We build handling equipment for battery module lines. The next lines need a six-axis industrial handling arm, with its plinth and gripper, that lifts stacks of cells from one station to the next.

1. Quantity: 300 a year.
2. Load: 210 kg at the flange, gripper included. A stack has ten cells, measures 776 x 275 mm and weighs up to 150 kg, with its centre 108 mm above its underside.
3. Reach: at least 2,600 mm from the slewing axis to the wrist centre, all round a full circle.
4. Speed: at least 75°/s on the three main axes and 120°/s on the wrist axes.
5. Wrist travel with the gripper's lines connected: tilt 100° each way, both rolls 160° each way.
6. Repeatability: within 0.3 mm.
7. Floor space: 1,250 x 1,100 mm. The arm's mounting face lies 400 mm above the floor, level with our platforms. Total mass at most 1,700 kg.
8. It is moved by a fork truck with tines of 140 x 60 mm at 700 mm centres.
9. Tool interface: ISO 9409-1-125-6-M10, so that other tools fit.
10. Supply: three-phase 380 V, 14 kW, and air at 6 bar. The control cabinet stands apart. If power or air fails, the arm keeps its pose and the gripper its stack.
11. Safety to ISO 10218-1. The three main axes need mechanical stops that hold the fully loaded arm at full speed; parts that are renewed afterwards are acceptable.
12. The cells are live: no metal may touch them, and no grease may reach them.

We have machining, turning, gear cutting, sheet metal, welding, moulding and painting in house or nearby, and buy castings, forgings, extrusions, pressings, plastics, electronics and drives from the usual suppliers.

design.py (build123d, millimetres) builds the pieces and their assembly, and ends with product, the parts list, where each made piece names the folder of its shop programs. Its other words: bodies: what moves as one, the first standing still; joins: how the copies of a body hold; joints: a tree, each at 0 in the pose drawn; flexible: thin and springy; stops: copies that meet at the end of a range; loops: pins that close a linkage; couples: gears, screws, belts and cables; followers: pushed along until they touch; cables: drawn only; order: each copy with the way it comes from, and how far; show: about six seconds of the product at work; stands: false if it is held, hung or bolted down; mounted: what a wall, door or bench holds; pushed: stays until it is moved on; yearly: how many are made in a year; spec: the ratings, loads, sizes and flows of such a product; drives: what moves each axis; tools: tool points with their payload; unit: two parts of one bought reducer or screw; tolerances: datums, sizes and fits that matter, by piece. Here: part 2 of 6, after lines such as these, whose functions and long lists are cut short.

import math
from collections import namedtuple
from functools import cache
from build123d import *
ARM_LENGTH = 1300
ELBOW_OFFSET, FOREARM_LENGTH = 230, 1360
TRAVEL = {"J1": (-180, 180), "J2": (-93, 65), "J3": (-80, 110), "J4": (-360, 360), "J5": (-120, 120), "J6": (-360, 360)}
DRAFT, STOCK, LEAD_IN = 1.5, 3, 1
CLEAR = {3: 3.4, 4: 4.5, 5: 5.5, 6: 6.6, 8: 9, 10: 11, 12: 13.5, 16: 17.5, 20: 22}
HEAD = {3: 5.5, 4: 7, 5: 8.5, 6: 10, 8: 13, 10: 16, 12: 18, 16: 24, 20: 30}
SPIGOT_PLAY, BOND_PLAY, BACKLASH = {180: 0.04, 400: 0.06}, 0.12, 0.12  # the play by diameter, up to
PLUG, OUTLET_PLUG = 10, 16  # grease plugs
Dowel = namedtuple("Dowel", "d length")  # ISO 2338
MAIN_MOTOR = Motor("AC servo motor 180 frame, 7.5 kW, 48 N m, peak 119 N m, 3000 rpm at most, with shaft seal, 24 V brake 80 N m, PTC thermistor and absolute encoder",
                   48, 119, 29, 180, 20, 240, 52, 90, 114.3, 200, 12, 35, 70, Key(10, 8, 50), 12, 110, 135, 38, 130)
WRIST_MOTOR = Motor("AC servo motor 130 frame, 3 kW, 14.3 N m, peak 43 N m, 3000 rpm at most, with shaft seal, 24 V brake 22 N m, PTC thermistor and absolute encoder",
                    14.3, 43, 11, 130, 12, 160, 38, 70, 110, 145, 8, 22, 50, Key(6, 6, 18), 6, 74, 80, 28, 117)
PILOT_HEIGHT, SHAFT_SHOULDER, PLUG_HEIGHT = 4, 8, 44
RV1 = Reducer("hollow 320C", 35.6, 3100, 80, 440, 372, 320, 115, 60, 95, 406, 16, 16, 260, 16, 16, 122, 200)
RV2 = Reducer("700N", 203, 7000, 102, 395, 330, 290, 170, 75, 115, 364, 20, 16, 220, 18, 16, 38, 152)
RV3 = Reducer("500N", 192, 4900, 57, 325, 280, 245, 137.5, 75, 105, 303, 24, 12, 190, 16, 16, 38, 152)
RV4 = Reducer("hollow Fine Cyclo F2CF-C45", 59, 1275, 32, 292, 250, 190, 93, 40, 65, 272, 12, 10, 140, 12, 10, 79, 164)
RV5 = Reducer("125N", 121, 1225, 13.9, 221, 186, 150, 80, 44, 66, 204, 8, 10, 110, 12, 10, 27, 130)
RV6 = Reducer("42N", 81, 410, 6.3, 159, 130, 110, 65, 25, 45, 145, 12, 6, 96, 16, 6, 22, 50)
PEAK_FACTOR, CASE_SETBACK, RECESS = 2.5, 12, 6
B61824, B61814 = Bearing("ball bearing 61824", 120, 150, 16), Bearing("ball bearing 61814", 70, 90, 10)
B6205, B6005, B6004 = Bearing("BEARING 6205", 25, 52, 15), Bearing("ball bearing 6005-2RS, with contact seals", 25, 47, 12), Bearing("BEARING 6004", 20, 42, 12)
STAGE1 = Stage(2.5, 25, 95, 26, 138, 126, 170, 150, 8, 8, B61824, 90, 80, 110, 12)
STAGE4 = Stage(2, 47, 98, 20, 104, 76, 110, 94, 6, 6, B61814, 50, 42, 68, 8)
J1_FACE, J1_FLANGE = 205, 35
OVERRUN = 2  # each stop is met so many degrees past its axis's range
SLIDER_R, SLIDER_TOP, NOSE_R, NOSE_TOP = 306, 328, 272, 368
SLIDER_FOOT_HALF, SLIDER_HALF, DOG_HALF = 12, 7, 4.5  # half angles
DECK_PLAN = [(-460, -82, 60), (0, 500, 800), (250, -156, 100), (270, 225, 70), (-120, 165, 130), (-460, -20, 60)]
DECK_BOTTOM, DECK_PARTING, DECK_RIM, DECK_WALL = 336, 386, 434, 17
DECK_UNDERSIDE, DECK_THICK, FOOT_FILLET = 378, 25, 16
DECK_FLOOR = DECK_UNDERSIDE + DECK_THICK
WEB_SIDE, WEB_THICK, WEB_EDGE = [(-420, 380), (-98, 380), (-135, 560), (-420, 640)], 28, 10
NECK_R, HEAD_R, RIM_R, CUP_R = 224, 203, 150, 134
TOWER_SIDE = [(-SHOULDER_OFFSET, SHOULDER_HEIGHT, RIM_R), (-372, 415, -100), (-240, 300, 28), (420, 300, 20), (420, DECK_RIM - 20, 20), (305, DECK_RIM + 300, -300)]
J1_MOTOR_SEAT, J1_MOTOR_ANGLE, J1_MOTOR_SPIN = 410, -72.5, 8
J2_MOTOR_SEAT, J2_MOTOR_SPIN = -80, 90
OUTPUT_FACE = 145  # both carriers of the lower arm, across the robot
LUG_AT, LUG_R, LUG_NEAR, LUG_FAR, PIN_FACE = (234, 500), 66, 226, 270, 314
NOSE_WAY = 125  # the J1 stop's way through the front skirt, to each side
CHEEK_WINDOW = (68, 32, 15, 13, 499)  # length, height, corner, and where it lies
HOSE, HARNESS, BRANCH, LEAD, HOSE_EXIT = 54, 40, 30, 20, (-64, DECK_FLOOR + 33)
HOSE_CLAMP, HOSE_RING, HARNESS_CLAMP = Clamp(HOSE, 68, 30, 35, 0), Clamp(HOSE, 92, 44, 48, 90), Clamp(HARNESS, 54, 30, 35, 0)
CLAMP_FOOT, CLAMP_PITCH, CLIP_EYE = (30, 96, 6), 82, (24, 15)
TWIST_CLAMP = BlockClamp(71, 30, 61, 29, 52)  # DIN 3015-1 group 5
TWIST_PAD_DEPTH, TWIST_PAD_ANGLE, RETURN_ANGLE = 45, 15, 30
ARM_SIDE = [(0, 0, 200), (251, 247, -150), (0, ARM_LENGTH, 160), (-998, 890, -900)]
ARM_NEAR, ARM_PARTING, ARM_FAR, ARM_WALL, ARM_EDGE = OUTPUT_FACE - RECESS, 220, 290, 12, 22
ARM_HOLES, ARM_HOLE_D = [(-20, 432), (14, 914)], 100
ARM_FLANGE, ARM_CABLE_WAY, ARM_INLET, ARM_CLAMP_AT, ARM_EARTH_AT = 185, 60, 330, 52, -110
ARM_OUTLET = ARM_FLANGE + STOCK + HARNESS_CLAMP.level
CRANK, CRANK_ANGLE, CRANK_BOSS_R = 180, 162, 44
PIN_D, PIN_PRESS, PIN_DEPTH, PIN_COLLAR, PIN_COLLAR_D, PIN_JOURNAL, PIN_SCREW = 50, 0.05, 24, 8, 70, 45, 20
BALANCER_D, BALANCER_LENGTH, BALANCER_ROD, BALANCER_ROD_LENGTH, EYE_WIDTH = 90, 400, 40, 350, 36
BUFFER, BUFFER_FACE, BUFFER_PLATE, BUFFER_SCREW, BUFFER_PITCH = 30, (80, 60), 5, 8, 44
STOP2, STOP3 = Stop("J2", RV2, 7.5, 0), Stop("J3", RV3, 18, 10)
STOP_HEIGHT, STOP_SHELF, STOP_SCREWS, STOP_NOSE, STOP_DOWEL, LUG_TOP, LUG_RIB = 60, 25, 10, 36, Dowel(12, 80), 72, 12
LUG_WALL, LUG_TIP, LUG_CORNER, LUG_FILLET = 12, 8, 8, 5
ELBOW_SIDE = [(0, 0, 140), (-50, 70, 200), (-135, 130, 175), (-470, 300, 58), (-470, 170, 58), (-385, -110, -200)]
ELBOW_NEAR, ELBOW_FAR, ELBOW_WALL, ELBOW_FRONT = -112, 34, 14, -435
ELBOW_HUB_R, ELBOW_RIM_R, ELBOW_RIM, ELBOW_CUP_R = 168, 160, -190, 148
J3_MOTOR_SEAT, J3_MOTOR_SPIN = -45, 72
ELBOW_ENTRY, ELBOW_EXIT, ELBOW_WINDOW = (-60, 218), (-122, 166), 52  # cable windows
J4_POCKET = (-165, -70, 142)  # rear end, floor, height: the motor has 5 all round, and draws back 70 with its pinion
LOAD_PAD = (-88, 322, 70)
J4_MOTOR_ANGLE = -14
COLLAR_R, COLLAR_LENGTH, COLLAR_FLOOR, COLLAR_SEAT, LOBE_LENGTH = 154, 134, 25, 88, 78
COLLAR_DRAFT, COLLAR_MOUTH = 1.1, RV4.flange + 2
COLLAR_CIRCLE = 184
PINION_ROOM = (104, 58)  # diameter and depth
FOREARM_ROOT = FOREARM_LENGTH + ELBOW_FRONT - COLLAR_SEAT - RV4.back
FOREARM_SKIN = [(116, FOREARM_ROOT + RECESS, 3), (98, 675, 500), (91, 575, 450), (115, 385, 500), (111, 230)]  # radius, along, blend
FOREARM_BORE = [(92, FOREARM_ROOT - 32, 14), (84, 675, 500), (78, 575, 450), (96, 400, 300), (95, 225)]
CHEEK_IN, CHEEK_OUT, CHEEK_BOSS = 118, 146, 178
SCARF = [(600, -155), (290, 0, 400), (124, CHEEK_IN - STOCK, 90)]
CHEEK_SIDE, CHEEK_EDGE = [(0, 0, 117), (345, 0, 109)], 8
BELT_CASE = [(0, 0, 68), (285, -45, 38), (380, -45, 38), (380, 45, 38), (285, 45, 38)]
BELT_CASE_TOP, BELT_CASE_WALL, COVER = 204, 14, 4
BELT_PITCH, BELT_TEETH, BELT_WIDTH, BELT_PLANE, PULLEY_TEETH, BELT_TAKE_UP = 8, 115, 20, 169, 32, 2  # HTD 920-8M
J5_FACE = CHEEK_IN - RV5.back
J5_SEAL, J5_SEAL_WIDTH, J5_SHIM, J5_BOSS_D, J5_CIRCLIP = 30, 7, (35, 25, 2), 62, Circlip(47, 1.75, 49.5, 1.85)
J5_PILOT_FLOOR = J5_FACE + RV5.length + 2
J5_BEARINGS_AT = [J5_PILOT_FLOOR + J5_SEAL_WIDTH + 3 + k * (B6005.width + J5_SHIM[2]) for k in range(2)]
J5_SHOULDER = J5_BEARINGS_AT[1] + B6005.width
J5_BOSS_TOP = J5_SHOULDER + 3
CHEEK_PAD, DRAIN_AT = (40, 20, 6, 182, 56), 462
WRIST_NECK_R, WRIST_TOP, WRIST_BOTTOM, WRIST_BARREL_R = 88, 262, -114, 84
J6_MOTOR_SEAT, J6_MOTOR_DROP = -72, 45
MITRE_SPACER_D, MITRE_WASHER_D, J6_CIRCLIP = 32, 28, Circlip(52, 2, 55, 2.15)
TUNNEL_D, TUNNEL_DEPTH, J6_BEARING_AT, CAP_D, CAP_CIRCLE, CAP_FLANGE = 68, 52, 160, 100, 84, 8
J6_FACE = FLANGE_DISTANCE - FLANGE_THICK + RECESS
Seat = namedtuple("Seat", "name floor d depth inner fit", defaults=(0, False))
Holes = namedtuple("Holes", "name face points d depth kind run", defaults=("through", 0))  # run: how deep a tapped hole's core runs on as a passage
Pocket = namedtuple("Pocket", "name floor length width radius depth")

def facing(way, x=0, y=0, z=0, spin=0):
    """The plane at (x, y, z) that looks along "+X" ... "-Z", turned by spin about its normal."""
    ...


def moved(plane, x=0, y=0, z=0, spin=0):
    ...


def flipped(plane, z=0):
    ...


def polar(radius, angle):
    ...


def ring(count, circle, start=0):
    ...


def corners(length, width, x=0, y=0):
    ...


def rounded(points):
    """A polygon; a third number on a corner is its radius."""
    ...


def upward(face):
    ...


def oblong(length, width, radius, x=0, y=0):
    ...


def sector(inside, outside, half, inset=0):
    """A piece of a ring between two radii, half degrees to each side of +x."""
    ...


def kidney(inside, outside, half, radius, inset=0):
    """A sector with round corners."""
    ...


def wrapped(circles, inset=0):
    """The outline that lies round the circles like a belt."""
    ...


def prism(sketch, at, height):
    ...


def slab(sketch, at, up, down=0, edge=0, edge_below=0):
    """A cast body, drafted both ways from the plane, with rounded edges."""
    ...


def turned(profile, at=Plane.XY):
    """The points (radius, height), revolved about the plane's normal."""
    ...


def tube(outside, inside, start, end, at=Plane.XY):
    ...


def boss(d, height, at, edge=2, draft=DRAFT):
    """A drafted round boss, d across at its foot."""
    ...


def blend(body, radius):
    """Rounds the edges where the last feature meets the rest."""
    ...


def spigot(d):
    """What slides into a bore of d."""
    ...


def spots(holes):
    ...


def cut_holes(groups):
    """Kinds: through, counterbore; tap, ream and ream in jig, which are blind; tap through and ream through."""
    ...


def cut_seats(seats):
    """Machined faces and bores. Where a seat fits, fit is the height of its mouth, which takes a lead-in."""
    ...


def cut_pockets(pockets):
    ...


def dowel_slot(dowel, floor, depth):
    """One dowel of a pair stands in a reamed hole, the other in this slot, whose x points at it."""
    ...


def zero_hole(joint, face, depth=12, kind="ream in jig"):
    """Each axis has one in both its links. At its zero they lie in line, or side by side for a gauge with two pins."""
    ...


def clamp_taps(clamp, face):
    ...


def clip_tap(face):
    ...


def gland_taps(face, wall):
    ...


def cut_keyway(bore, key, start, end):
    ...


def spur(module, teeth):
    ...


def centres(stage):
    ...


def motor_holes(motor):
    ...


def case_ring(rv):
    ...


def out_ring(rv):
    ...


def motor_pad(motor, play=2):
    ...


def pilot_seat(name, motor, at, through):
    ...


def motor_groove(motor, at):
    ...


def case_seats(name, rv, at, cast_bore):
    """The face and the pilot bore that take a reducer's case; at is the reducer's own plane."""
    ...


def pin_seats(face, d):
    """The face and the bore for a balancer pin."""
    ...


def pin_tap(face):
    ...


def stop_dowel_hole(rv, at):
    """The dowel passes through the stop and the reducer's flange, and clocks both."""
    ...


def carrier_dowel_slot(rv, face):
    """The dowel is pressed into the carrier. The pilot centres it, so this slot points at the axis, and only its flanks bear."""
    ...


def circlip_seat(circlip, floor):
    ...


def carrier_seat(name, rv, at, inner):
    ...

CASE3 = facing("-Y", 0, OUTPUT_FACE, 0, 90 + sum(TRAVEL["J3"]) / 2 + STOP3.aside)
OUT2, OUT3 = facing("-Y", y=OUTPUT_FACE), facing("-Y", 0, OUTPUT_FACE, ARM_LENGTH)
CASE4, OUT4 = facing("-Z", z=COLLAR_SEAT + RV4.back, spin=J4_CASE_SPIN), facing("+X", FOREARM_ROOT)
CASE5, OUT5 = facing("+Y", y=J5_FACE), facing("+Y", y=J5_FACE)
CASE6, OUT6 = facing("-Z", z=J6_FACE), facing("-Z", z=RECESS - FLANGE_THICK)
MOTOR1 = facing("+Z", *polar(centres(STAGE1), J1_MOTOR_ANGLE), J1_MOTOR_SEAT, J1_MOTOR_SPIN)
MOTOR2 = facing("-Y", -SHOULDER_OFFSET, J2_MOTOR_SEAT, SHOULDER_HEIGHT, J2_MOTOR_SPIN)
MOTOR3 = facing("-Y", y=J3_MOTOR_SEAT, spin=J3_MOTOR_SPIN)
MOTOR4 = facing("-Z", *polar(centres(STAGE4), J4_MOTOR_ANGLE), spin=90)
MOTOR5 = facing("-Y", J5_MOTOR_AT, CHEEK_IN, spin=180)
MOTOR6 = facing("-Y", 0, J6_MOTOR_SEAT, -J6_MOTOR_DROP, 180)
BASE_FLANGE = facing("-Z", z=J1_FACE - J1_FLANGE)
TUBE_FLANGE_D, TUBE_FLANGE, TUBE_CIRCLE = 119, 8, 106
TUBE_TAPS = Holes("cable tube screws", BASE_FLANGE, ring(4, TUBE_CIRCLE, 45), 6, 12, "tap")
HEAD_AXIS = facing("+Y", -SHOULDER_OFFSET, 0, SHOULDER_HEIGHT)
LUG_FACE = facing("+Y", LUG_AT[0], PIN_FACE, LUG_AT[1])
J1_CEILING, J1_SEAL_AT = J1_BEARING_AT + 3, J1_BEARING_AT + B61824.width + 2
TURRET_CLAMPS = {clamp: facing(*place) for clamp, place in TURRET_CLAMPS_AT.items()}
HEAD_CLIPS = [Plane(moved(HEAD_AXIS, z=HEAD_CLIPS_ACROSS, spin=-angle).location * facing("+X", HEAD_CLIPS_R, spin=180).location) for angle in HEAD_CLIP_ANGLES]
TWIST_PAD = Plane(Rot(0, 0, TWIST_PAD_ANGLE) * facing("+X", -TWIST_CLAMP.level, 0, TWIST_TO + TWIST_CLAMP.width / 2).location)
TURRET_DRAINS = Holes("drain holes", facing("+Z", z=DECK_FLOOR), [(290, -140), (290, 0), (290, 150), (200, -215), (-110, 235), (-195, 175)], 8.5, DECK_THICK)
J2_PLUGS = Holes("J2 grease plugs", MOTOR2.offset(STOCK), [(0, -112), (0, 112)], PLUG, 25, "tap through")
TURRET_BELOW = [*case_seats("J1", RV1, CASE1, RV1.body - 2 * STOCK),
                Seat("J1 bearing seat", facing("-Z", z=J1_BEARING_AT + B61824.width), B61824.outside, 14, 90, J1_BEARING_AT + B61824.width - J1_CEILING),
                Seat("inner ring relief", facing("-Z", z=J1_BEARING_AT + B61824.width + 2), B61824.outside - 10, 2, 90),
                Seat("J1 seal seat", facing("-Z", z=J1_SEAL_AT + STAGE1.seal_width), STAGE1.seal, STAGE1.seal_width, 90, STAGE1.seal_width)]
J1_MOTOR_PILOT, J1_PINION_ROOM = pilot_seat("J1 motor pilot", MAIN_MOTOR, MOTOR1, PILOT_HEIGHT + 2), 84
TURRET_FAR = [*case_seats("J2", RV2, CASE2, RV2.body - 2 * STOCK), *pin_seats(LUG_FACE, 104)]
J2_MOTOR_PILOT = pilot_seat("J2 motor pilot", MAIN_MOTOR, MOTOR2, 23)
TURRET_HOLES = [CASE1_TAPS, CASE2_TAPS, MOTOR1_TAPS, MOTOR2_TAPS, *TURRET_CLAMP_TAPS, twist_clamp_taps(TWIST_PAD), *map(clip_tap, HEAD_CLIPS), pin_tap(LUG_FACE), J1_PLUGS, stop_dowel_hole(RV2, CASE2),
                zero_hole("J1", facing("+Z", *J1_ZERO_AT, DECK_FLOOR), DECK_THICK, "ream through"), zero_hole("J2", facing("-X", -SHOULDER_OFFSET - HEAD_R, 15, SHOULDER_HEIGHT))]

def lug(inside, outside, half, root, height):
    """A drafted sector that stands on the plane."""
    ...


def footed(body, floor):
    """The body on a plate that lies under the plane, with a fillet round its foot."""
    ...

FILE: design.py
@cache
def turret_skin():
    parting, floor = facing("+Z", z=DECK_PARTING), facing("+Z", z=DECK_FLOOR)
    case_face = OUTPUT_FACE - RV2.back
    twist_pad = prism(oblong(TWIST_CLAMP.length, TWIST_CLAMP.width, 6), TWIST_PAD, -TWIST_PAD_DEPTH)
    head = lambda end: turned([(0, -360), (RIM_R + 1, -360), (RIM_R + 1, -128, 200), (HEAD_R, -14, 30), (HEAD_R, end), (0, end)], HEAD_AXIS) + twist_pad
    tower = prism(wrapped(TOWER_SIDE), facing("-Y", y=400), 800)
    behind_front = prism(wrapped(TOWER_SIDE[:3] + [(500, 300, 40), (500, 900, 40), (-100, 900, 40)], DECK_WALL + 2), facing("-Y", y=400), 800)
    with BuildPart(mode=Mode.PRIVATE) as web:  # under the head
        add(prism(rounded(WEB_SIDE), facing("-Y", y=case_face - 2), WEB_THICK))
        fillet(web.edges().group_by(Axis.X)[-2], WEB_EDGE)
    with BuildPart(mode=Mode.PRIVATE) as well:  # the tray, and the room between cheek and head
        add(slab(wrapped(DECK_PLAN, DECK_WALL + 2), floor, 490))
        fillet(well.faces().sort_by(Axis.Z)[0].edges(), 8)
        add(behind_front, mode=Mode.INTERSECT)
        add(head(case_face + STOCK), mode=Mode.SUBTRACT)
        add(footed(web.part, floor), mode=Mode.SUBTRACT)
    with BuildPart() as skin:
        add(slab(wrapped(DECK_PLAN), parting, 490) & tower)
        fillet(skin.edges().filter_by(GeomType.BSPLINE).filter_by(lambda edge: edge.center().Y < -150).sort_by(Axis.Z)[-1], 7)
        add(slab(wrapped(DECK_PLAN), parting, 0, DECK_PARTING - DECK_BOTTOM, edge_below=5) & tower)
        add(Solid.make_box(1000, 400, 500, Plane((-520, case_face - 2, DECK_RIM + 0.5))), mode=Mode.SUBTRACT)
        add(tube(2 * (CRANK + CRANK_BOSS_R + 14), 0, ARM_PARTING - 40, 400, HEAD_AXIS), mode=Mode.SUBTRACT)  # the far rim dips under the lower arm's crank
        add(head(case_face + STOCK) & slab(wrapped(DECK_PLAN, 9), parting, 490))
        add(well.part, mode=Mode.SUBTRACT)
        blend(skin, 5)
        under, depth = facing("+Z", z=DECK_BOTTOM - 1), DECK_UNDERSIDE - DECK_BOTTOM + 1
        add(slab(wrapped(DECK_PLAN, DECK_WALL), under, depth, edge=8) & slab(oblong(800, 800, 0, 150), under, 2 * depth), mode=Mode.SUBTRACT)
        add(boss(2 * NECK_R + 4, DECK_PARTING - J1_FACE - RV1.back + STOCK, flipped(parting)))
        blend(skin, 8)
        # pad of the J1 motor, boss of the cable tube's seal
        add(slab(motor_pad(MAIN_MOTOR), MOTOR1.offset(DECK_PARTING - J1_MOTOR_SEAT), J1_MOTOR_SEAT + STOCK - DECK_PARTING))
        blend(skin, 6)
        add(turned([(0, DECK_PARTING), (B61824.outside / 2 + 22, DECK_PARTING), (B61824.outside / 2 - 2, J1_MOTOR_SEAT + STOCK, 2), (0, J1_MOTOR_SEAT + STOCK)]))
        # lug of the balancer
        side = wrapped([(*LUG_AT, LUG_R), (16, DECK_FLOOR - 14, 10), (LUG_AT[0] + LUG_R - 6, DECK_FLOOR - 14, 10)])
        upright = slab(side, facing("-Y", y=LUG_FAR), LUG_FAR - LUG_NEAR, edge=8, edge_below=6)
        add(footed(upright, floor.offset(-0.1)) & slab(wrapped(DECK_PLAN, 9), floor, 490))
        add(prism(oblong(230, 30, 4, LUG_AT[0] - 54, LUG_FAR + 2), parting, DECK_RIM - DECK_PARTING - 8))
        add([boss(2 * LUG_R - 34, 10, flipped(LUG_FACE, LUG_NEAR - PIN_FACE + 4), 3), boss(2 * CRANK_BOSS_R + 2, PIN_FACE + STOCK - LUG_FAR + 2, LUG_FACE.offset(LUG_FAR - PIN_FACE - 2))])
        # pads of the conduit's holders
        add([prism(oblong(*CLAMP_FOOT), moved(face, z=-20, spin=clamp.spin), 20) for clamp, face in TURRET_CLAMPS.items()])
        add([boss(24, 30, clip.offset(-30)) for clip in HEAD_CLIPS])
        # the dog of the J1 stop at the rear, and the way of the stop's nose through the front skirt
        low, high = DECK_BOTTOM - 2, DECK_UNDERSIDE
        add(lug(NECK_R - 10, NOSE_R + 6, DOG_HALF, facing("-Z", z=high + 2), high + 2 - DECK_BOTTOM))
        add(prism(rounded([(-NOSE_WAY - 2, low), (NOSE_WAY + 2, low), (NOSE_WAY, high, 6), (-NOSE_WAY, high, 6)]), facing("+X", -320), 320 - NECK_R - 12), mode=Mode.SUBTRACT)
        add(prism(oblong(*CHEEK_WINDOW), facing("-Y", y=-260), 60), mode=Mode.SUBTRACT)
    return skin.part


@cache
def turret_rooms():
    """The J1 gear room with its two openings; the head from the motor's cup to the reducer's bore; the hose's hole."""
    bore1, bore2, wall = RV1.body / 2 - STOCK, RV2.body / 2 - STOCK, J2_MOTOR_SEAT + 22
    pilot, under = MAIN_MOTOR.pilot / 2 - STOCK, J1_FACE + RV1.back - STOCK
    with BuildPart() as gears:
        add(turned([(0, under - 50), (bore1 - 2, under - 50), (bore1, under), (bore1, J1_CEILING, 6), (STAGE1.tube / 2 + 4, J1_CEILING), (STAGE1.tube / 2 + 2, J1_MOTOR_SEAT + 40), (0, J1_MOTOR_SEAT + 40)]))
        add(boss(J1_PINION_ROOM + 2, 118, MOTOR1.offset(-78)))
    head = turned([(0, -340), (CUP_R + 3, -340), (CUP_R - 3, J2_MOTOR_SEAT - STOCK, 8), (pilot, J2_MOTOR_SEAT - STOCK), (pilot, wall), (148, wall, 10), (bore2, -38, 20), (bore2, 80), (0, 80)], HEAD_AXIS)
    return gears.part, head, Solid.make_cylinder(HOSE / 2 + 3, 120, facing("+X", -340, *HOSE_EXIT))


def make_turret():
    with BuildPart() as turret:
        add(turret_skin())
        add(turret_rooms(), mode=Mode.SUBTRACT)
        add([prism(motor_pad(MAIN_MOTOR), seat, STOCK + 1) for seat in (MOTOR1, MOTOR2)], mode=Mode.SUBTRACT)
        cut_seats([*TURRET_BELOW, J1_MOTOR_PILOT, *TURRET_FAR, J2_MOTOR_PILOT, *(motor_groove(MAIN_MOTOR, seat) for seat in (MOTOR1, MOTOR2))])
        cut_holes([TURRET_DRAINS, J2_PLUGS, *TURRET_HOLES])
    return turret.part


# ================================================================ lower arm
ARM_HUBS = [(RV2, OUT2, ARM_SIDE[0][2]), (RV3, OUT3, ARM_SIDE[2][2])]
CRANK_FACE = moved(facing("+Y", y=PIN_FACE), *polar(CRANK, -CRANK_ANGLE))
ARM_RELIEF = 140
ARM_LUGS = {stop: moved(at, z=RECESS, spin=spin + stop.aside) for stop, at, spin in ((STOP2, OUT2, 90), (STOP3, OUT3, -90))}
ARM_PLUGS = [Holes("grease plugs", flipped(at, OUTPUT_FACE - ARM_FLANGE - STOCK), ring(2, 90), PLUG, ARM_FLANGE + STOCK - OUTPUT_FACE - RECESS, "tap through") for _, at, _ in ARM_HUBS]
ARM_NEAR_SEATS = [carrier_seat(name, rv, at, ARM_RELIEF - 20) for name, (rv, at, _) in zip(("J2", "J3"), ARM_HUBS)]
ARM_FAR_SEATS = pin_seats(CRANK_FACE, 104)
OUT2_HOLES, OUT3_HOLES = (Holes("carrier screws", flipped(at, OUTPUT_FACE - ARM_FLANGE), out_ring(rv), CLEAR[rv.out_screw], ARM_FLANGE - OUTPUT_FACE) for rv, at, _ in ARM_HUBS)
ARM_SPOT_FACES = [Seat("spot face", spot, HEAD[16] + 2, STOCK + 1) for spot in spots(OUT2_HOLES) + spots(OUT3_HOLES)]
ARM_GLAND, ARM_CLAMP = facing("+Y", 0, ARM_FAR, ARM_INLET, 90), facing("+Y", 0, ARM_FLANGE + STOCK, ARM_LENGTH - ARM_CLAMP_AT, 90)
ARM_GLAND_TAPS, ARM_CLAMP_TAPS = gland_taps(ARM_GLAND, ARM_WALL), clamp_taps(HARNESS_CLAMP, ARM_CLAMP)
ARM_EARTH_TAP = Holes("earth screw", facing("+Y", ARM_EARTH_AT, ARM_FAR, ARM_INLET), [(0, 0)], 6, ARM_WALL + 1, "tap through")
ARM_HOLES_DRILLED = [OUT2_HOLES, OUT3_HOLES, pin_tap(CRANK_FACE), ARM_GLAND_TAPS, ARM_CLAMP_TAPS, ARM_EARTH_TAP,
                     zero_hole("J2", facing("-X", -ARM_SIDE[0][2], ARM_FLANGE - 12)), zero_hole("J3", facing("+X", ARM_SIDE[2][2], ARM_FLANGE - 12, ARM_LENGTH))]


def stop_reach(stop):
    """The radii between which the lug and the buffers lie, outside the heads of the case's screws."""
    inside = stop.rv.flange / 2 + 4
    return inside, inside + BUFFER_FACE[0] + 4


def lug_hollow(stop):
    """The drafted room in a lug, which opens into the arm. The tip is thinner than the flanks, and freezes first."""
    mouth, depth = ARM_LUGS[stop].offset(-ARM_WALL - 1), ARM_NEAR + ARM_WALL + 1 - LUG_TOP - LUG_TIP
    with BuildPart(mode=Mode.PRIVATE) as hollow:
        loft([mouth.offset(level) * kidney(*stop_reach(stop), stop.lug, LUG_CORNER - lean, LUG_WALL + lean)
              for level, lean in ((0, 0), (depth, depth * math.tan(math.radians(DRAFT))))], ruled=True)
        fillet(hollow.faces().sort_by(Axis.Y)[0].edges(), LUG_FILLET)
    return hollow.part


def crank_boss(foot, more=0):
    """The profile of the boss of the balancer's pin, from that far under its face."""
    return [(0, foot), (CRANK_BOSS_R + more + (STOCK - foot) * math.tan(math.radians(DRAFT)), foot), (CRANK_BOSS_R + more, STOCK)]


@cache
def arm_skin():
    with BuildPart() as skin:
        add(slab(wrapped(ARM_SIDE), facing("-Y", y=ARM_PARTING), ARM_PARTING - ARM_NEAR, ARM_FAR - ARM_PARTING, ARM_EDGE, 10))
        for stop, root in ARM_LUGS.items():
            add(lug(*stop_reach(stop), stop.lug, root.offset(-ARM_WALL / 2), ARM_NEAR + ARM_WALL / 2 - LUG_TOP))
        add(turned([*crank_boss(ARM_PARTING - PIN_FACE, 1), (0, STOCK)], CRANK_FACE))
    return skin.part


@cache
def arm_rooms():
    """The box between the hubs, with the hollows of the lugs, its core holes and cable ways; the far cup of each hub; the reliefs over the carriers."""
    parting = facing("-Y", y=ARM_PARTING)
    with BuildPart() as box:
        add(slab(wrapped(ARM_SIDE, ARM_WALL), parting, ARM_PARTING - ARM_NEAR - ARM_WALL, ARM_FAR - ARM_PARTING - ARM_WALL, 12, 6))
        add([Solid.make_cylinder(radius - 4, 300, flipped(at, 50)) for _, at, radius in ARM_HUBS], mode=Mode.SUBTRACT)
        inside, outside = stop_reach(STOP2)  # two ribs tie both walls together behind the flanks of the J2 lug
        add([prism(oblong(outside - inside + 40, LUG_RIB, 5, (inside + outside) / 2 - 20), moved(OUT2, spin=90 + side * STOP2.lug), OUTPUT_FACE - ARM_FAR) for side in (-1, 1)], mode=Mode.SUBTRACT)
        add([lug_hollow(stop) for stop in ARM_LUGS])
        add([boss(ARM_HOLE_D + 4, 130, moved(parting, x, z)) for x, z in ARM_HOLES])
        add(boss(ARM_CABLE_WAY + 4, 130, facing("+Y", 0, ARM_PARTING, ARM_INLET)))
        add(Solid.make_cylinder(ARM_CABLE_WAY / 2, 70, facing("+Z", 0, ARM_OUTLET, ARM_LENGTH - ARM_SIDE[2][2] - 30)))
    cups = []
    for _, at, radius in ARM_HUBS:
        floor = flipped(at, OUTPUT_FACE - ARM_FLANGE - STOCK)
        cups.append(turned([(0, 0), (radius - 18, 0, 14), (radius - 22, 170), (0, 170)], floor) - turned([*crank_boss(-200), (CRANK_BOSS_R + 2, 80), (0, 80)], CRANK_FACE))
    reliefs = [boss(ARM_RELIEF, 2 * RECESS + 1, flipped(at, RECESS + 1), 4) for _, at, _ in ARM_HUBS]
    return box.part, cups, reliefs


def make_lower_arm():
    box, cups, reliefs = arm_rooms()
    with BuildPart() as arm:
        add(arm_skin())
        add([box, *cups, *reliefs], mode=Mode.SUBTRACT)
        cut_seats(ARM_NEAR_SEATS + ARM_FAR_SEATS + ARM_SPOT_FACES)
        cut_holes([*ARM_PLUGS, *ARM_HOLES_DRILLED])
    return arm.part


# ================================================================ elbow housing
ELBOW_FACE = facing("-X", ELBOW_FRONT, 0, ELBOW_OFFSET, 180)
COLLAR_SCREWS = [polar(COLLAR_CIRCLE / 2, 54 + 28 * k) for k in range(10)]
COLLAR_DOWEL_ANGLES = (68, 264)
COLLAR_DOWELS = [polar(COLLAR_CIRCLE / 2, angle) for angle in COLLAR_DOWEL_ANGLES]
ELBOW_CLIPS = [facing("-Y", x, ELBOW_NEAR - 2, z) for x, z in ((-280, 314), (-412, 336))]
J3_PLUGS = Holes("J3 grease plugs", MOTOR3.offset(STOCK), [(0, -112), (0, 112)], PLUG, 25, "tap through")
ELBOW_FAR_SEATS = case_seats("J3", RV3, CASE3, RV3.body - 2 * STOCK)
J3_MOTOR_PILOT = pilot_seat("J3 motor pilot", MAIN_MOTOR, MOTOR3, 23)
CASE3_TAPS = Holes("J3 case screws", flipped(CASE3, RV3.back), case_ring(RV3), RV3.case_screw, 28, "tap")
MOTOR3_TAPS = Holes("J3 motor screws", MOTOR3, motor_holes(MAIN_MOTOR), MAIN_MOTOR.screw, 22, "tap through")
COLLAR_TAPS = Holes("gear case screws", ELBOW_FACE, COLLAR_SCREWS, 10, 19, "tap")
COLLAR_DOWEL = Dowel(10, 24)
ELBOW_DOWELS = Holes("dowels", ELBOW_FACE, COLLAR_DOWELS, COLLAR_DOWEL.d, COLLAR_DOWEL.length / 2 + 1, "ream")
ELBOW_GLAND, ELBOW_GROMMET = facing("+Y", ELBOW_ENTRY[0], ELBOW_FAR, ELBOW_ENTRY[1]), facing("-Y", ELBOW_EXIT[0], ELBOW_NEAR, ELBOW_EXIT[1])
ELBOW_GLAND_TAPS = gland_taps(ELBOW_GLAND, ELBOW_WALL)
LOAD_PAD_TAPS = Holes("pad for an extra load", facing("+Z", LOAD_PAD[0], -25, LOAD_PAD[1]), corners(44, 60), 8, 14, "tap")
ELBOW_HOLES = [CASE3_TAPS, MOTOR3_TAPS, COLLAR_TAPS, *map(clip_tap, ELBOW_CLIPS), ELBOW_GLAND_TAPS, LOAD_PAD_TAPS, stop_dowel_hole(RV3, CASE3),
               zero_hole("J3", facing("+X", ELBOW_HUB_R + 1, -15))]


def elbow_body(wall):
    """The flat-sided arm with its conical neck, less the J4 motor's pocket; a wall gives the room inside."""
    rear, floor, height = J4_POCKET
    level = ELBOW_OFFSET + polar(centres(STAGE4), J4_MOTOR_ANGLE)[1]
    with BuildPart(mode=Mode.PRIVATE) as body:
        add(slab(wrapped(ELBOW_SIDE, wall), facing("-Y"), -ELBOW_NEAR - wall, ELBOW_FAR - wall, 45 - wall, 20 - wall))
        add(turned([(0, 60), (110 - wall, 60), (110 - wall, -45, 200), (62 - wall, -210, 300), (38 - wall, -320 + wall, 20 - wall), (0, -320 + wall)], ELBOW_FACE))
        pocket = oblong(400, height + 4 + 2 * wall, 14 + wall, rear + wall - 200, -level)
        add(slab(pocket, facing("+Y", y=floor - 60), 60 + wall, edge=6 + wall), mode=Mode.SUBTRACT)
        if not wall:
            blend(body, 5)
        front = ELBOW_FRONT + (30 if wall else -STOCK - 2)
        add(slab(oblong(1200, 1200, 0, front + 600), facing("-Y"), 200, 200), mode=Mode.INTERSECT)
    return body.part


@cache
def elbow_skin():
    case_face = OUTPUT_FACE - RV3.back
    with BuildPart() as skin:
        add(elbow_body(0))
        add(turned([(0, ELBOW_RIM), (ELBOW_RIM_R, ELBOW_RIM, 5), (ELBOW_HUB_R + 1, 0), (ELBOW_HUB_R, case_face + STOCK), (0, case_face + STOCK)], facing("+Y")))
        blend(skin, 8)
        x, top, length = LOAD_PAD
        add(slab(oblong(length, 70, 6, x, top - 35), facing("-Y"), 72, 22, 5, 5))
        blend(skin, 5)
        add([boss(30, -clip.origin.Y, clip.offset(clip.origin.Y)) for clip in ELBOW_CLIPS])
    return skin.part


@cache
def elbow_rooms():
    """The arm's inside with its three openings; the hub from the motor's ribbed cup to the reducer's bore."""
    pilot, bore, floor = MAIN_MOTOR.pilot / 2 - STOCK, RV3.body / 2 - STOCK, J3_MOTOR_SEAT - STOCK
    with BuildPart() as room:
        add(elbow_body(ELBOW_WALL))
        add(Solid.make_cylinder(ELBOW_HUB_R - 4, 400, facing("+Y", y=-200)), mode=Mode.SUBTRACT)
        add(Solid.make_cylinder(52, 100, ELBOW_FACE.offset(-45)))
        add(boss(62, 90, facing("+Y", ELBOW_ENTRY[0], 0, ELBOW_ENTRY[1])))
        add(boss(ELBOW_WINDOW, 100, ELBOW_GROMMET.offset(-54)))
    with BuildPart() as cup:
        add(turned([(0, ELBOW_RIM - 1), (ELBOW_CUP_R, ELBOW_RIM - 1), (ELBOW_CUP_R - 4, floor, 10), (0, floor)], facing("+Y")))
        for k in range(4):
            rib = rounded([(124, 0), (160, 0), (160, 135), (146, 135)])
            at = moved(MOTOR3, z=STOCK - 1, spin=45 + 90 * k)
            add(slab(rib, Plane(at.origin, at.x_dir, -at.y_dir), 6, 6), mode=Mode.SUBTRACT)
    hub = turned([(0, floor - 30), (pilot - 1, floor - 30), (pilot, floor + 25), (bore, floor + 25, 8), (bore, 45), (bore - 1, 85), (0, 85)], facing("+Y"))
    return room.part, cup.part, hub


def make_elbow_housing():
    with BuildPart() as housing:
        add(elbow_skin())
        add(elbow_rooms(), mode=Mode.SUBTRACT)
        split(bisect_by=ELBOW_FACE, keep=Keep.BOTTOM)
        add(prism(motor_pad(MAIN_MOTOR), MOTOR3, STOCK + 1), mode=Mode.SUBTRACT)
        cut_seats([*ELBOW_FAR_SEATS, J3_MOTOR_PILOT, motor_groove(MAIN_MOTOR, MOTOR3)])
        cut_holes([J3_PLUGS, ELBOW_DOWELS, *ELBOW_HOLES])
    return housing.part


# ================================================================ J4 gear case
COLLAR_PARTING, COLLAR_FACE_D = 5, 224
COLLAR_INSIDE = facing("+Z", z=COLLAR_FLOOR)
COLLAR_FRONT = [Seat("J4 case face", flipped(CASE4, RV4.back), COLLAR_MOUTH, COLLAR_LENGTH - COLLAR_SEAT + 1, RV4.body - 16),
                Seat("J4 case pilot and gear room", COLLAR_INSIDE, RV4.body, COLLAR_SEAT - COLLAR_FLOOR, 0, COLLAR_SEAT - COLLAR_FLOOR),
                Seat("J4 bearing seat", COLLAR_INSIDE.offset(-B61814.width - 1), B61814.outside, B61814.width + 1, 0, B61814.width + 1),
                Seat("inner ring relief", COLLAR_INSIDE.offset(-B61814.width - 3), B61814.outside - 7, 2)]

COLLAR_REAR = [Seat("J4 seal seat", facing("-Z", z=STAGE4.seal_width), STAGE4.seal, STAGE4.seal_width, 0, STAGE4.seal_width),
               Seat("way of the cable tube", facing("-Z", z=COLLAR_FLOOR - B61814.width - 2), STAGE4.tube + 6, 5),
               pilot_seat("J4 motor pilot", WRIST_MOTOR, MOTOR4, PILOT_HEIGHT + 2),
               Seat("pinion room", MOTOR4.offset(-PINION_ROOM[1]), PINION_ROOM[0], PINION_ROOM[1] - PILOT_HEIGHT - 2)]
PINION_SCREW_ROOM = Holes("room for the pinion's screw", MOTOR4.offset(-PINION_ROOM[1]), [(0, 0)], 14, 6, "counterbore")
COLLAR_SINKS = Holes("counterbores", COLLAR_INSIDE, COLLAR_SCREWS, 18, 11, "counterbore")
COLLAR_HOLES = Holes("screws to the housing", COLLAR_INSIDE.offset(-11), COLLAR_SCREWS, CLEAR[10], COLLAR_FLOOR - 11)
# These screws pass through the grease room's floor: an O-ring lies round each, squeezed 25%.
SCREW_SEAL = (11, 2)
COLLAR_SEALS = Holes("seats of the O-rings", facing("-Z"), [(x, -y) for x, y in COLLAR_SCREWS], 15.5, 1.5, "counterbore")
J4_PLUGS = [Holes("J4 grease plug", facing(side + "Y", y=int(side + "1") * COLLAR_R, z=42), [(0, 0)], PLUG, COLLAR_R - RV4.body / 2 + 1, "tap through") for side in "+-"]
COLLAR_DOWEL_HOLES = Holes("dowel", facing("-Z"), [(x, -y) for x, y in COLLAR_DOWELS[:1]], COLLAR_DOWEL.d, ELBOW_DOWELS.depth, "ream")
COLLAR_SLOT = dowel_slot(COLLAR_DOWEL, facing("-Z", *COLLAR_DOWELS[1], ELBOW_DOWELS.depth, -sum(COLLAR_DOWEL_ANGLES) / 2 - 90), ELBOW_DOWELS.depth)
COLLAR_DRILLED = [*J4_PLUGS, zero_hole("J4", facing("+Y", 0, COLLAR_R - 1, LOBE_LENGTH))]
CASE4_TAPS = Holes("J4 case screws", flipped(CASE4, RV4.back), case_ring(RV4), RV4.case_screw, 18, "tap")
MOTOR4_TAPS = Holes("J4 motor screws", MOTOR4, motor_holes(WRIST_MOTOR), WRIST_MOTOR.screw, 16, "tap")


@cache
def collar_skin():
    parting, under = facing("+Z", z=COLLAR_PARTING), facing("-Z", z=COLLAR_PARTING)
    with BuildPart() as skin:
        add(boss(2 * COLLAR_R, COLLAR_LENGTH - COLLAR_PARTING, parting, draft=COLLAR_DRAFT))
        add(slab(oblong(190, 142, 24, MOTOR4.origin.X - 24, MOTOR4.origin.Y), parting, LOBE_LENGTH - COLLAR_PARTING, edge=12))
        blend(skin, 8)
        add(boss(COLLAR_FACE_D, COLLAR_PARTING + STOCK, under))
        add(slab(motor_pad(WRIST_MOTOR), MOTOR4.offset(-COLLAR_PARTING), COLLAR_PARTING + STOCK))
        seat, floor, bore, mouth = COLLAR_SEAT + STOCK, COLLAR_FLOOR + STOCK, RV4.body / 2 - STOCK, COLLAR_MOUTH / 2 - STOCK
        add(turned([(0, floor), (bore - 2, floor, 5), (bore, seat), (mouth - 1, seat, 3), (mouth, COLLAR_LENGTH + 1), (0, COLLAR_LENGTH + 1)]), mode=Mode.SUBTRACT)
    return skin.part


def make_gear_case():
    with BuildPart() as case:
        add(collar_skin())
        split(bisect_by=Plane.XY)
        cut_seats([*COLLAR_FRONT, *COLLAR_REAR, motor_groove(WRIST_MOTOR, MOTOR4)])
        cut_pockets([COLLAR_SLOT])
        cut_holes([COLLAR_SINKS, COLLAR_HOLES, COLLAR_SEALS, COLLAR_DOWEL_HOLES, PINION_SCREW_ROOM, CASE4_TAPS, MOTOR4_TAPS, *COLLAR_DRILLED])
    return case.part


# ================================================================ forearm
COVER_FACE = facing("+Y", y=BELT_CASE_TOP)
# The belt case's walls are the cheek's ribs; their rims have no thread where the tube runs out
COVER_SCREWS = [(-61, 0), (411, 0), *((x, side * z) for x, z in ((10, 61.5), (240, 73.5), (310, 76), (380, 76)) for side in (-1, 1))]
FOREARM_CLIP = facing("-Y", 576, -90, 56)
# The wrist's cables are clamped inside the tube, on a boss that looks out of the slanting cut
COIL_CLAMP = Plane(Pos(545, 56) * Rot(0, 0, 45) * facing("-X", spin=-90).location)
SCREW_FLOOR = CHEEK_OUT - STOCK
FOREARM_PLUGS = Holes("holes for the fixture, plugged later", facing("+Y", y=CHEEK_OUT), [(128, 0), (240, 0)], PLUG, CHEEK_OUT - CHEEK_IN + STOCK, "tap through")
# Grease goes in on one side of a reducer and out on the other.
J5_INLET = Holes("J5 grease inlet", facing("-X", -CHEEK_SIDE[0][2] + 2, J5_PILOT_FLOOR + 1), [(0, 0)], PLUG, 16, "tap", CHEEK_SIDE[0][2] - RV5.body / 2 + 6)
J4_PASSAGE = Holes("J4 grease passage", OUT4, [(RV4.bore / 2 - 2, 0)], 8.5, 24)
J4_OUTLET = Holes("J4 grease outlet", facing("+Y", FOREARM_ROOT - 15, FOREARM_SKIN[0][0]), [(0, 0)], PLUG, 16, "tap", FOREARM_SKIN[0][0] - RV4.bore / 2)
WAIST, BELLY = (Vector(along, 0, -radius) for radius, along, _ in FOREARM_SKIN[2:4])
DRAIN_FACE = Plane(BELLY + (WAIST - BELLY) * (DRAIN_AT - BELLY.X) / (WAIST - BELLY).X, (0, 1, 0), Vector(0, 1, 0).cross(WAIST - BELLY))
DRAIN_TAP = Holes("drain screw", DRAIN_FACE, [(0, 0)], 10, 18, "tap through")
FOREARM_NEAR = [*case_seats("J5", RV5, CASE5, 8),
                Seat("J5 seal and bearing seat", facing("-Y", y=J5_SHOULDER), B6005.outside, J5_SHOULDER - J5_PILOT_FLOOR, 0, J5_SHOULDER - J5_PILOT_FLOOR),
                Seat("way of the J5 input shaft", facing("-Y", y=J5_BOSS_TOP + 1), B6005.outside - 6, J5_BOSS_TOP + 1 - J5_SHOULDER)]
J5_CIRCLIP_SEAT = circlip_seat(J5_CIRCLIP, facing("-Y", y=J5_BEARINGS_AT[0]))
FOREARM_FAR = [*(Seat("spot face", moved(CASE5, x, y, SCREW_FLOOR - J5_FACE), 20, STOCK + 1) for x, y in case_ring(RV5)),
               *(Seat("seat of a nut", moved(flipped(MOTOR5, CHEEK_IN - SCREW_FLOOR), x, y), 26, STOCK + 1) for x, y in motor_holes(WRIST_MOTOR))]
J4_TUBE_SEAT = 26
FOREARM_ROOT_SEATS = [carrier_seat("J4", RV4, OUT4, 30), Seat("cable tube seat", OUT4.offset(-J4_TUBE_SEAT), STAGE4.tube, J4_TUBE_SEAT, fit=J4_TUBE_SEAT)]
CASE5_HOLES = Holes("J5 case screws", CASE5.offset(SCREW_FLOOR - J5_FACE), case_ring(RV5), CLEAR[RV5.case_screw], SCREW_FLOOR - CHEEK_IN)
OUT4_TAPS = Holes("J4 carrier screws", OUT4, out_ring(RV4), RV4.out_screw, 23, "tap")
COVER_TAPS = Holes("cover screws", COVER_FACE, COVER_SCREWS, 5, 12, "tap")
FOREARM_HOLES = [CASE5_HOLES, OUT4_TAPS, COVER_TAPS, clip_tap(FOREARM_CLIP), clip_tap(COIL_CLAMP), J5_INLET, J4_PASSAGE, J4_OUTLET, DRAIN_TAP,
                 zero_hole("J4", facing("+Z", FOREARM_ROOT - 15, 0, FOREARM_SKIN[0][0])), zero_hole("J5", facing("+Z", 0, CHEEK_IN + 8, CHEEK_SIDE[0][2] - 2))]
# The J5 motor slides in slots to tension the belt.
J5_SLOTS = [(0, 0, WRIST_MOTOR.pilot + 0.2), *((x, y, CLEAR[WRIST_MOTOR.screw]) for x, y in motor_holes(WRIST_MOTOR))]
J5_PAD, J5_PAD_HEIGHT = (WRIST_MOTOR.frame + 4 + 2 * BELT_TAKE_UP, WRIST_MOTOR.frame + 4, 19), 18


def slot(x, y, d):
    return wrapped([(x - BELT_TAKE_UP, y, d / 2), (x + BELT_TAKE_UP, y, d / 2)])


@cache
def forearm_skin():
    far = facing("+Y")
    with BuildPart() as skin:
        add(turned([(0, FOREARM_SKIN[0][1]), *FOREARM_SKIN, (0, FOREARM_SKIN[-1][1])], facing("+X")))
        add(slab(wrapped(CHEEK_SIDE), far, CHEEK_OUT, edge=CHEEK_EDGE))
        add(slab(wrapped(BELT_CASE, -1), far.offset(CHEEK_OUT - 16), BELT_CASE_TOP + STOCK - CHEEK_OUT + 16))
        blend(skin, 4)
        add(slab(wrapped(BELT_CASE, BELT_CASE_WALL), flipped(far, BELT_CASE_TOP + STOCK + 1), BELT_CASE_TOP + STOCK + 1 - CHEEK_OUT, edge=4), mode=Mode.SUBTRACT)
        add(boss(J5_BOSS_D, J5_BOSS_TOP - CHEEK_OUT + 3, far.offset(CHEEK_OUT - 3)))
        add(boss(30, -FOREARM_CLIP.origin.Y, FOREARM_CLIP.offset(FOREARM_CLIP.origin.Y)))
        blend(skin, 5)
    return skin.part


@cache
def forearm_room():
    """The tube's bore, and all that the slanting cut opens beside the cheek."""
    inside = CHEEK_IN - STOCK
    with BuildPart() as room:
        add(prism(rounded([(-130, inside), (-130, -155), *SCARF]), facing("+Z", z=-140), 280))
        add(turned([(0, FOREARM_BORE[0][1]), *FOREARM_BORE, (0, FOREARM_BORE[-1][1])], facing("+X")))
        add(slab(wrapped(CHEEK_SIDE, 15), facing("+Y"), inside, edge=12))
        add(Solid.make_cylinder(STAGE4.tube / 2 - STOCK, 110, OUT4.offset(-45)))
        add([boss(84, 8, facing("-Y", CHEEK_BOSS, inside + 2), 4), boss(24, 50, COIL_CLAMP.offset(-50))], mode=Mode.SUBTRACT)
        add(slab(oblong(*CHEEK_PAD[:4], -CHEEK_PAD[4]), facing("-Y", y=inside + 2), 8, edge=2), mode=Mode.SUBTRACT)
    return room.part


def make_forearm():
    with BuildPart() as forearm:
        add(forearm_skin())
        add(forearm_room(), mode=Mode.SUBTRACT)
        split(bisect_by=COVER_FACE, keep=Keep.BOTTOM)
        add(prism(oblong(*J5_PAD), MOTOR5, J5_PAD_HEIGHT), mode=Mode.SUBTRACT)
        add([prism(slot(*size), MOTOR5.offset(1), CHEEK_IN - CHEEK_OUT - 2) for size in J5_SLOTS], mode=Mode.SUBTRACT)
        cut_seats([*FOREARM_NEAR, J5_CIRCLIP_SEAT, *FOREARM_FAR, *FOREARM_ROOT_SEATS])
        cut_holes([FOREARM_PLUGS, *FOREARM_HOLES])
    return forearm.part


# ================================================================ wrist body
WRIST_BLOCK, WRIST_BLOCK_TOP, WRIST_CORNER, WRIST_FACING, WRIST_STOCK = 70, 28, 16, (160, 170, 10), STOCK + 2
WRIST_UNDER = facing("-Z", z=WRIST_BOTTOM)
J6_CASE_AT = J6_FACE - RV6.back
WRIST_ABOVE = [Seat("top face", facing("+Z", z=WRIST_TOP), 2 * WRIST_NECK_R + 10, WRIST_STOCK + 1, 140),
               Seat("J6 case face", flipped(CASE6, RV6.back), RV6.flange + 2, WRIST_TOP - J6_CASE_AT, 110),
               Seat("J6 case pilot", flipped(CASE6, RV6.length + 2), RV6.body, RV6.length - RV6.back + 2, 40, RV6.length - RV6.back + 2),
               Seat("upper bearing seat", facing("+Z", z=J6_BEARING_AT), B6205.outside, J6_FACE - RV6.length - 2 - J6_BEARING_AT, 0, J6_FACE - RV6.length - 2 - J6_BEARING_AT)]
WRIST_BELOW = [Seat("pilot of the cap and room of the mitre gear", WRIST_UNDER.offset(-TUNNEL_DEPTH), TUNNEL_D, TUNNEL_DEPTH, 0, TUNNEL_DEPTH)]
WRIST_FAR = [Seat("face round the J5 carrier", OUT5.offset(RECESS), 2 * WRIST_BARREL_R + 10, WRIST_STOCK + 1), carrier_seat("J5", RV5, OUT5, 0)]
WRIST_NEAR = [pilot_seat("J6 motor pilot", WRIST_MOTOR, MOTOR6, PILOT_HEIGHT + 2)]
CASE6_TAPS = Holes("J6 case screws", flipped(CASE6, RV6.back), case_ring(RV6), RV6.case_screw, 13, "tap")
OUT5_TAPS = Holes("J5 carrier screws", OUT5, out_ring(RV5), RV5.out_screw, 19, "tap")
MOTOR6_TAPS = Holes("J6 motor screws", MOTOR6, motor_holes(WRIST_MOTOR), WRIST_MOTOR.screw, 16, "tap")
CAP_TAPS = Holes("cap screws", WRIST_UNDER, ring(4, CAP_CIRCLE, 45), 6, 11, "tap")
J6_PLUG = Holes("J6 grease inlet", facing("-X", -WRIST_BLOCK, -35, -J6_MOTOR_DROP), [(0, 0)], PLUG, WRIST_BLOCK - TUNNEL_D / 2, "tap through")
J6_CIRCLIP_SEAT = circlip_seat(J6_CIRCLIP, facing("+Z", z=J6_BEARING_AT + B6205.width))
J5_DOWEL_SLOT, J5_PASSAGE = carrier_dowel_slot(RV5, OUT5), Holes("J5 grease passage", OUT5, [(0, 0)], 8.5, 20)
J5_OUTLET = Holes("J5 grease outlet", facing("-X", -WRIST_BARREL_R, J5_FACE - 12), [(0, 0)], PLUG, 14, "tap", WRIST_BARREL_R - 2)
# A clamp holds the J6 motor's leads, and a clip guides the gripper's hose.
WRIST_CLAMP, WRIST_CLIP = facing("-Y", 0, J6_MOTOR_SEAT, 76, 180), facing("+X", WRIST_BLOCK + 2, -8, 112, 90)
WRIST_PAD = Pocket("pad of the leads' clamp", WRIST_CLAMP, 48, 48, 10, WRIST_STOCK + 1)
WRIST_DRILLED = [J6_PLUG, J5_OUTLET, clip_tap(WRIST_CLIP), zero_hole("J5", facing("+X", WRIST_BARREL_R, J5_FACE - 12)), zero_hole("J6", facing("+Y", 0, WRIST_NECK_R, J6_CASE_AT - 10))]


@cache
def wrist_skin():
    far, near, top, low = J5_FACE + RECESS + WRIST_STOCK, J6_MOTOR_SEAT - WRIST_STOCK, WRIST_TOP + WRIST_STOCK, WRIST_BOTTOM - WRIST_STOCK
    drafted = lambda y, z: slab(oblong(400, 600, 0, y - 200, z - 300), facing("+X"), 100, 100)
    with BuildPart() as skin:
        add(turned([(0, 0), (46, 0), (50, 100, 50), (WRIST_NECK_R, 172, 50), (WRIST_NECK_R, top + 1), (0, top + 1)]) & drafted(200, top))
        add(turned([(0, -58), (WRIST_BARREL_R - 8, -56, 16), (WRIST_BARREL_R, 0, 100), (WRIST_BARREL_R, far + 1), (0, far + 1)], facing("+Y")) & drafted(far, 300))
        block = slab(rounded([(near, low), (J5_FACE + 1, low), (J5_FACE + 1, WRIST_BLOCK_TOP), (near, WRIST_BLOCK_TOP)]), facing("+X"), WRIST_BLOCK, WRIST_BLOCK)
        add(block.fillet(WRIST_CORNER, [edge for edge in block.edges().filter_by(Axis.Y) if abs(edge.center().X) > 1]))
        blend(skin, 8)
        add(slab(oblong(-near, 26, 4, near / 2, WRIST_CLAMP.origin.Z), facing("+X"), 12, 12))
        add(boss(26, WRIST_CLIP.origin.X, WRIST_CLIP.offset(-WRIST_CLIP.origin.X)))
    return skin.part


@cache
def wrist_room():
    bore, pilot = TUNNEL_D / 2 - STOCK, WRIST_MOTOR.pilot / 2 - STOCK
    case, body, floor = RV6.flange / 2 - 2, RV6.body / 2 - STOCK, J6_FACE - RV6.length + 1
    with BuildPart() as room:
        add(turned([(0, WRIST_BOTTOM - 40), (bore, WRIST_BOTTOM - 40), (bore, -70, 10), (24, -56, 10), (24, 78, 40), (54, 146, 6), (B6205.outside / 2 - 4, 146), (B6205.outside / 2 - 4, floor),
                    (body, floor, 3), (body, J6_CASE_AT + STOCK), (case, J6_CASE_AT + STOCK, 3), (case, WRIST_TOP + 40), (0, WRIST_TOP + 42)]))
        add(turned([(0, 38), (pilot, 36), (pilot, -16, 8), (bore + 4, -24, 8), (bore + 4, J6_MOTOR_SEAT + 14, 6), (0, J6_MOTOR_SEAT + 14)], MOTOR6))
    return room.part


def make_wrist_body():
    with BuildPart() as wrist:
        add(wrist_skin())
        add(wrist_room(), mode=Mode.SUBTRACT)
        for face in (WRIST_UNDER, MOTOR6):
            add(prism(oblong(*WRIST_FACING), face, WRIST_STOCK + 1), mode=Mode.SUBTRACT)
        cut_pockets([WRIST_PAD, J5_DOWEL_SLOT])
        cut_seats(WRIST_ABOVE + WRIST_BELOW + WRIST_FAR + WRIST_NEAR + [J6_CIRCLIP_SEAT, motor_groove(WRIST_MOTOR, MOTOR6)])
        cut_holes([CASE6_TAPS, OUT5_TAPS, J5_PASSAGE, MOTOR6_TAPS, clip_tap(WRIST_CLAMP), CAP_TAPS, *WRIST_DRILLED])
    return wrist.part


# ================================================================ gears, shafts and other turned pieces
def make_centre_gear(stage):
    with BuildPart() as gear:
        extrude(spur(stage.module, stage.wheel), stage.width)
        cut_seats([Seat("bore", Plane.XY, stage.hub, stage.width), gear_recess(stage)])
        cut_holes([gear_holes(stage)])
    return gear.part


def gear_recess(stage):
    return Seat("recess for the screws' heads", facing("+Z", z=stage.width - stage.screw - 1), stage.circle + HEAD[stage.screw] + 5, stage.screw + 1)


def gear_holes(stage):
    web = gear_recess(stage).floor
    return Holes("screws", web, ring(stage.count, stage.circle), CLEAR[stage.screw], web.origin.Z)


def pinion_sizes(stage, motor):
    """Length, width of the teeth and diameter of the hub."""
    return motor.shaft_length + 1 - SHAFT_SHOULDER, stage.width + 2 * stage.module, motor.shaft + 15


def make_pinion(stage, motor):
    length, face, hub = pinion_sizes(stage, motor)
    with BuildPart() as pinion:
        extrude(spur(stage.module, stage.pinion), face)
        add(turned([(0, face), (hub / 2, face), (hub / 2, length - LEAD_IN), (hub / 2 - LEAD_IN, length), (0, length)]))
        Hole(motor.shaft / 2)
        cut_keyway(motor.shaft, motor.key, 0, length)
    return pinion.part


LARGE_WASHER_D, SMALL_WASHER_D = 54, 32
J1_TUBE_LENGTH, J4_TUBE_LENGTH = J1_MOTOR_SEAT + 2 - BASE_FLANGE.origin.Z, J4_TUBE_SEAT + COLLAR_SEAT + RV4.back + 14
TUBE_HOLES = Holes("screws", facing("-Z", z=-TUBE_FLANGE), TUBE_TAPS.points, CLEAR[6], TUBE_FLANGE)
TUBE_GROOVE, TUBE_PLAY = (15, 4), 0.1  # level and width; its O-ring takes up the play
TUBE_MOUTH = 68  # bore of the grommet that keeps the twisting harness off the J1 tube's upper edge, and doesn't grip it


def make_j1_cable_tube():
    inside, outside, top = STAGE1.tube_bore / 2, (STAGE1.tube - TUBE_PLAY) / 2, J1_TUBE_LENGTH
    with BuildPart() as pipe:
        add(turned([(inside + 1, -TUBE_FLANGE), (TUBE_FLANGE_D / 2, -TUBE_FLANGE), (TUBE_FLANGE_D / 2, 0), (outside, 0), (outside, top - 2), (outside - 1, top),
                    (inside + 1, top), (inside, top - 1), (inside, 1 - TUBE_FLANGE)]))
        add(tube(STAGE1.tube + 2, STAGE1.tube - 5, TUBE_GROOVE[0], sum(TUBE_GROOVE)), mode=Mode.SUBTRACT)
        cut_holes([TUBE_HOLES])
    return pipe.part


def make_j4_cable_tube():
    inside, outside, top = STAGE4.tube_bore / 2, (STAGE4.tube - BOND_PLAY) / 2, J4_TUBE_LENGTH
    with BuildPart() as pipe:
        add(turned([(inside + 1, 0), (outside - 1, 0), (outside, 2), (outside, top - 2), (outside - 1, top), (inside + 1, top), (inside, top - 1), (inside, 1)]))
    return pipe.part


PIN_TOP, PIN_WASHER = PIN_COLLAR + EYE_WIDTH + 1, (60, 21, 4)  # ISO 7093


def make_balancer_pin():
    """Its pressed spigot takes the balancer's force. Its screw, at 160 kN, holds the collar down against 2,170 N m; the balancer gives 800."""
    bore, seat, journal = CLEAR[PIN_SCREW] / 2, (PIN_D + PIN_PRESS) / 2, spigot(PIN_JOURNAL) / 2
    with BuildPart() as pin:
        add(turned([(bore, -PIN_DEPTH), (seat - 1, -PIN_DEPTH), (seat, 2 - PIN_DEPTH), (seat, 0), (PIN_COLLAR_D / 2, 0), (PIN_COLLAR_D / 2, PIN_COLLAR),
                    (journal, PIN_COLLAR), (journal, PIN_TOP - 1), (journal - 1, PIN_TOP), (bore, PIN_TOP)]))
    return pin.part


def stop_angle(stop):
    """From the stop's middle to the faces of its buffers."""
    low, high = TRAVEL[stop.joint]
    return 180 - (high - low) / 2 - OVERRUN - stop.lug


def stop_half(stop):
    return STOP_SCREWS * 180 / stop.rv.case_count


def stop_outline(stop):
    inside, rim, tip = stop.rv.body / 2 + 2, stop.rv.flange / 2, stop_reach(stop)[1]
    nose = rounded([(0, -BUFFER), (tip, -BUFFER, 2), (tip, -BUFFER - STOP_NOSE, 12), polar(rim - 5, -44)]).rotate(Axis.Z, stop_angle(stop))
    with BuildSketch() as outline:
        add([sector(inside - 2, rim, stop_half(stop)), nose, upward(nose.mirror(Plane.XZ))])
        Circle(inside, mode=Mode.SUBTRACT)
        fillet(outline.vertices().filter_by(lambda corner: abs(Vector(corner).length - rim) < 0.01), 3)
    return outline.face()


def stop_shelf(stop, inset=0):
    """What is milled away inside the noses, for the screws' heads."""
    rim = stop.rv.flange / 2 + 2
    return sector(rim - 39, rim, stop_half(stop) + 6, inset)


def stop_holes(stop):
    pitch = 360 / stop.rv.case_count
    points = [polar(stop.rv.case_circle / 2, pitch * (k - (STOP_SCREWS - 1) / 2)) for k in range(STOP_SCREWS)]
    return Holes("case screws", Plane.XY.offset(STOP_SHELF), points, CLEAR[stop.rv.case_screw], STOP_SHELF)


def stop_dowel(stop, top=STOP_SHELF, depth=STOP_SHELF):
    return Holes("dowel", Plane.XY.offset(top), [(stop.rv.case_circle / 2, 0)], STOP_DOWEL.d, depth, "ream through")


def stop_fixture(stop):
    place = Vector(stop.rv.flange / 2 + 8, -BUFFER - 40).rotate(Axis.Z, stop_angle(stop))
    return Holes("holes for the fixture", Plane.XY.offset(STOP_HEIGHT), [(place.X, side * place.Y) for side in (-1, 1)], 8.5, STOP_HEIGHT)
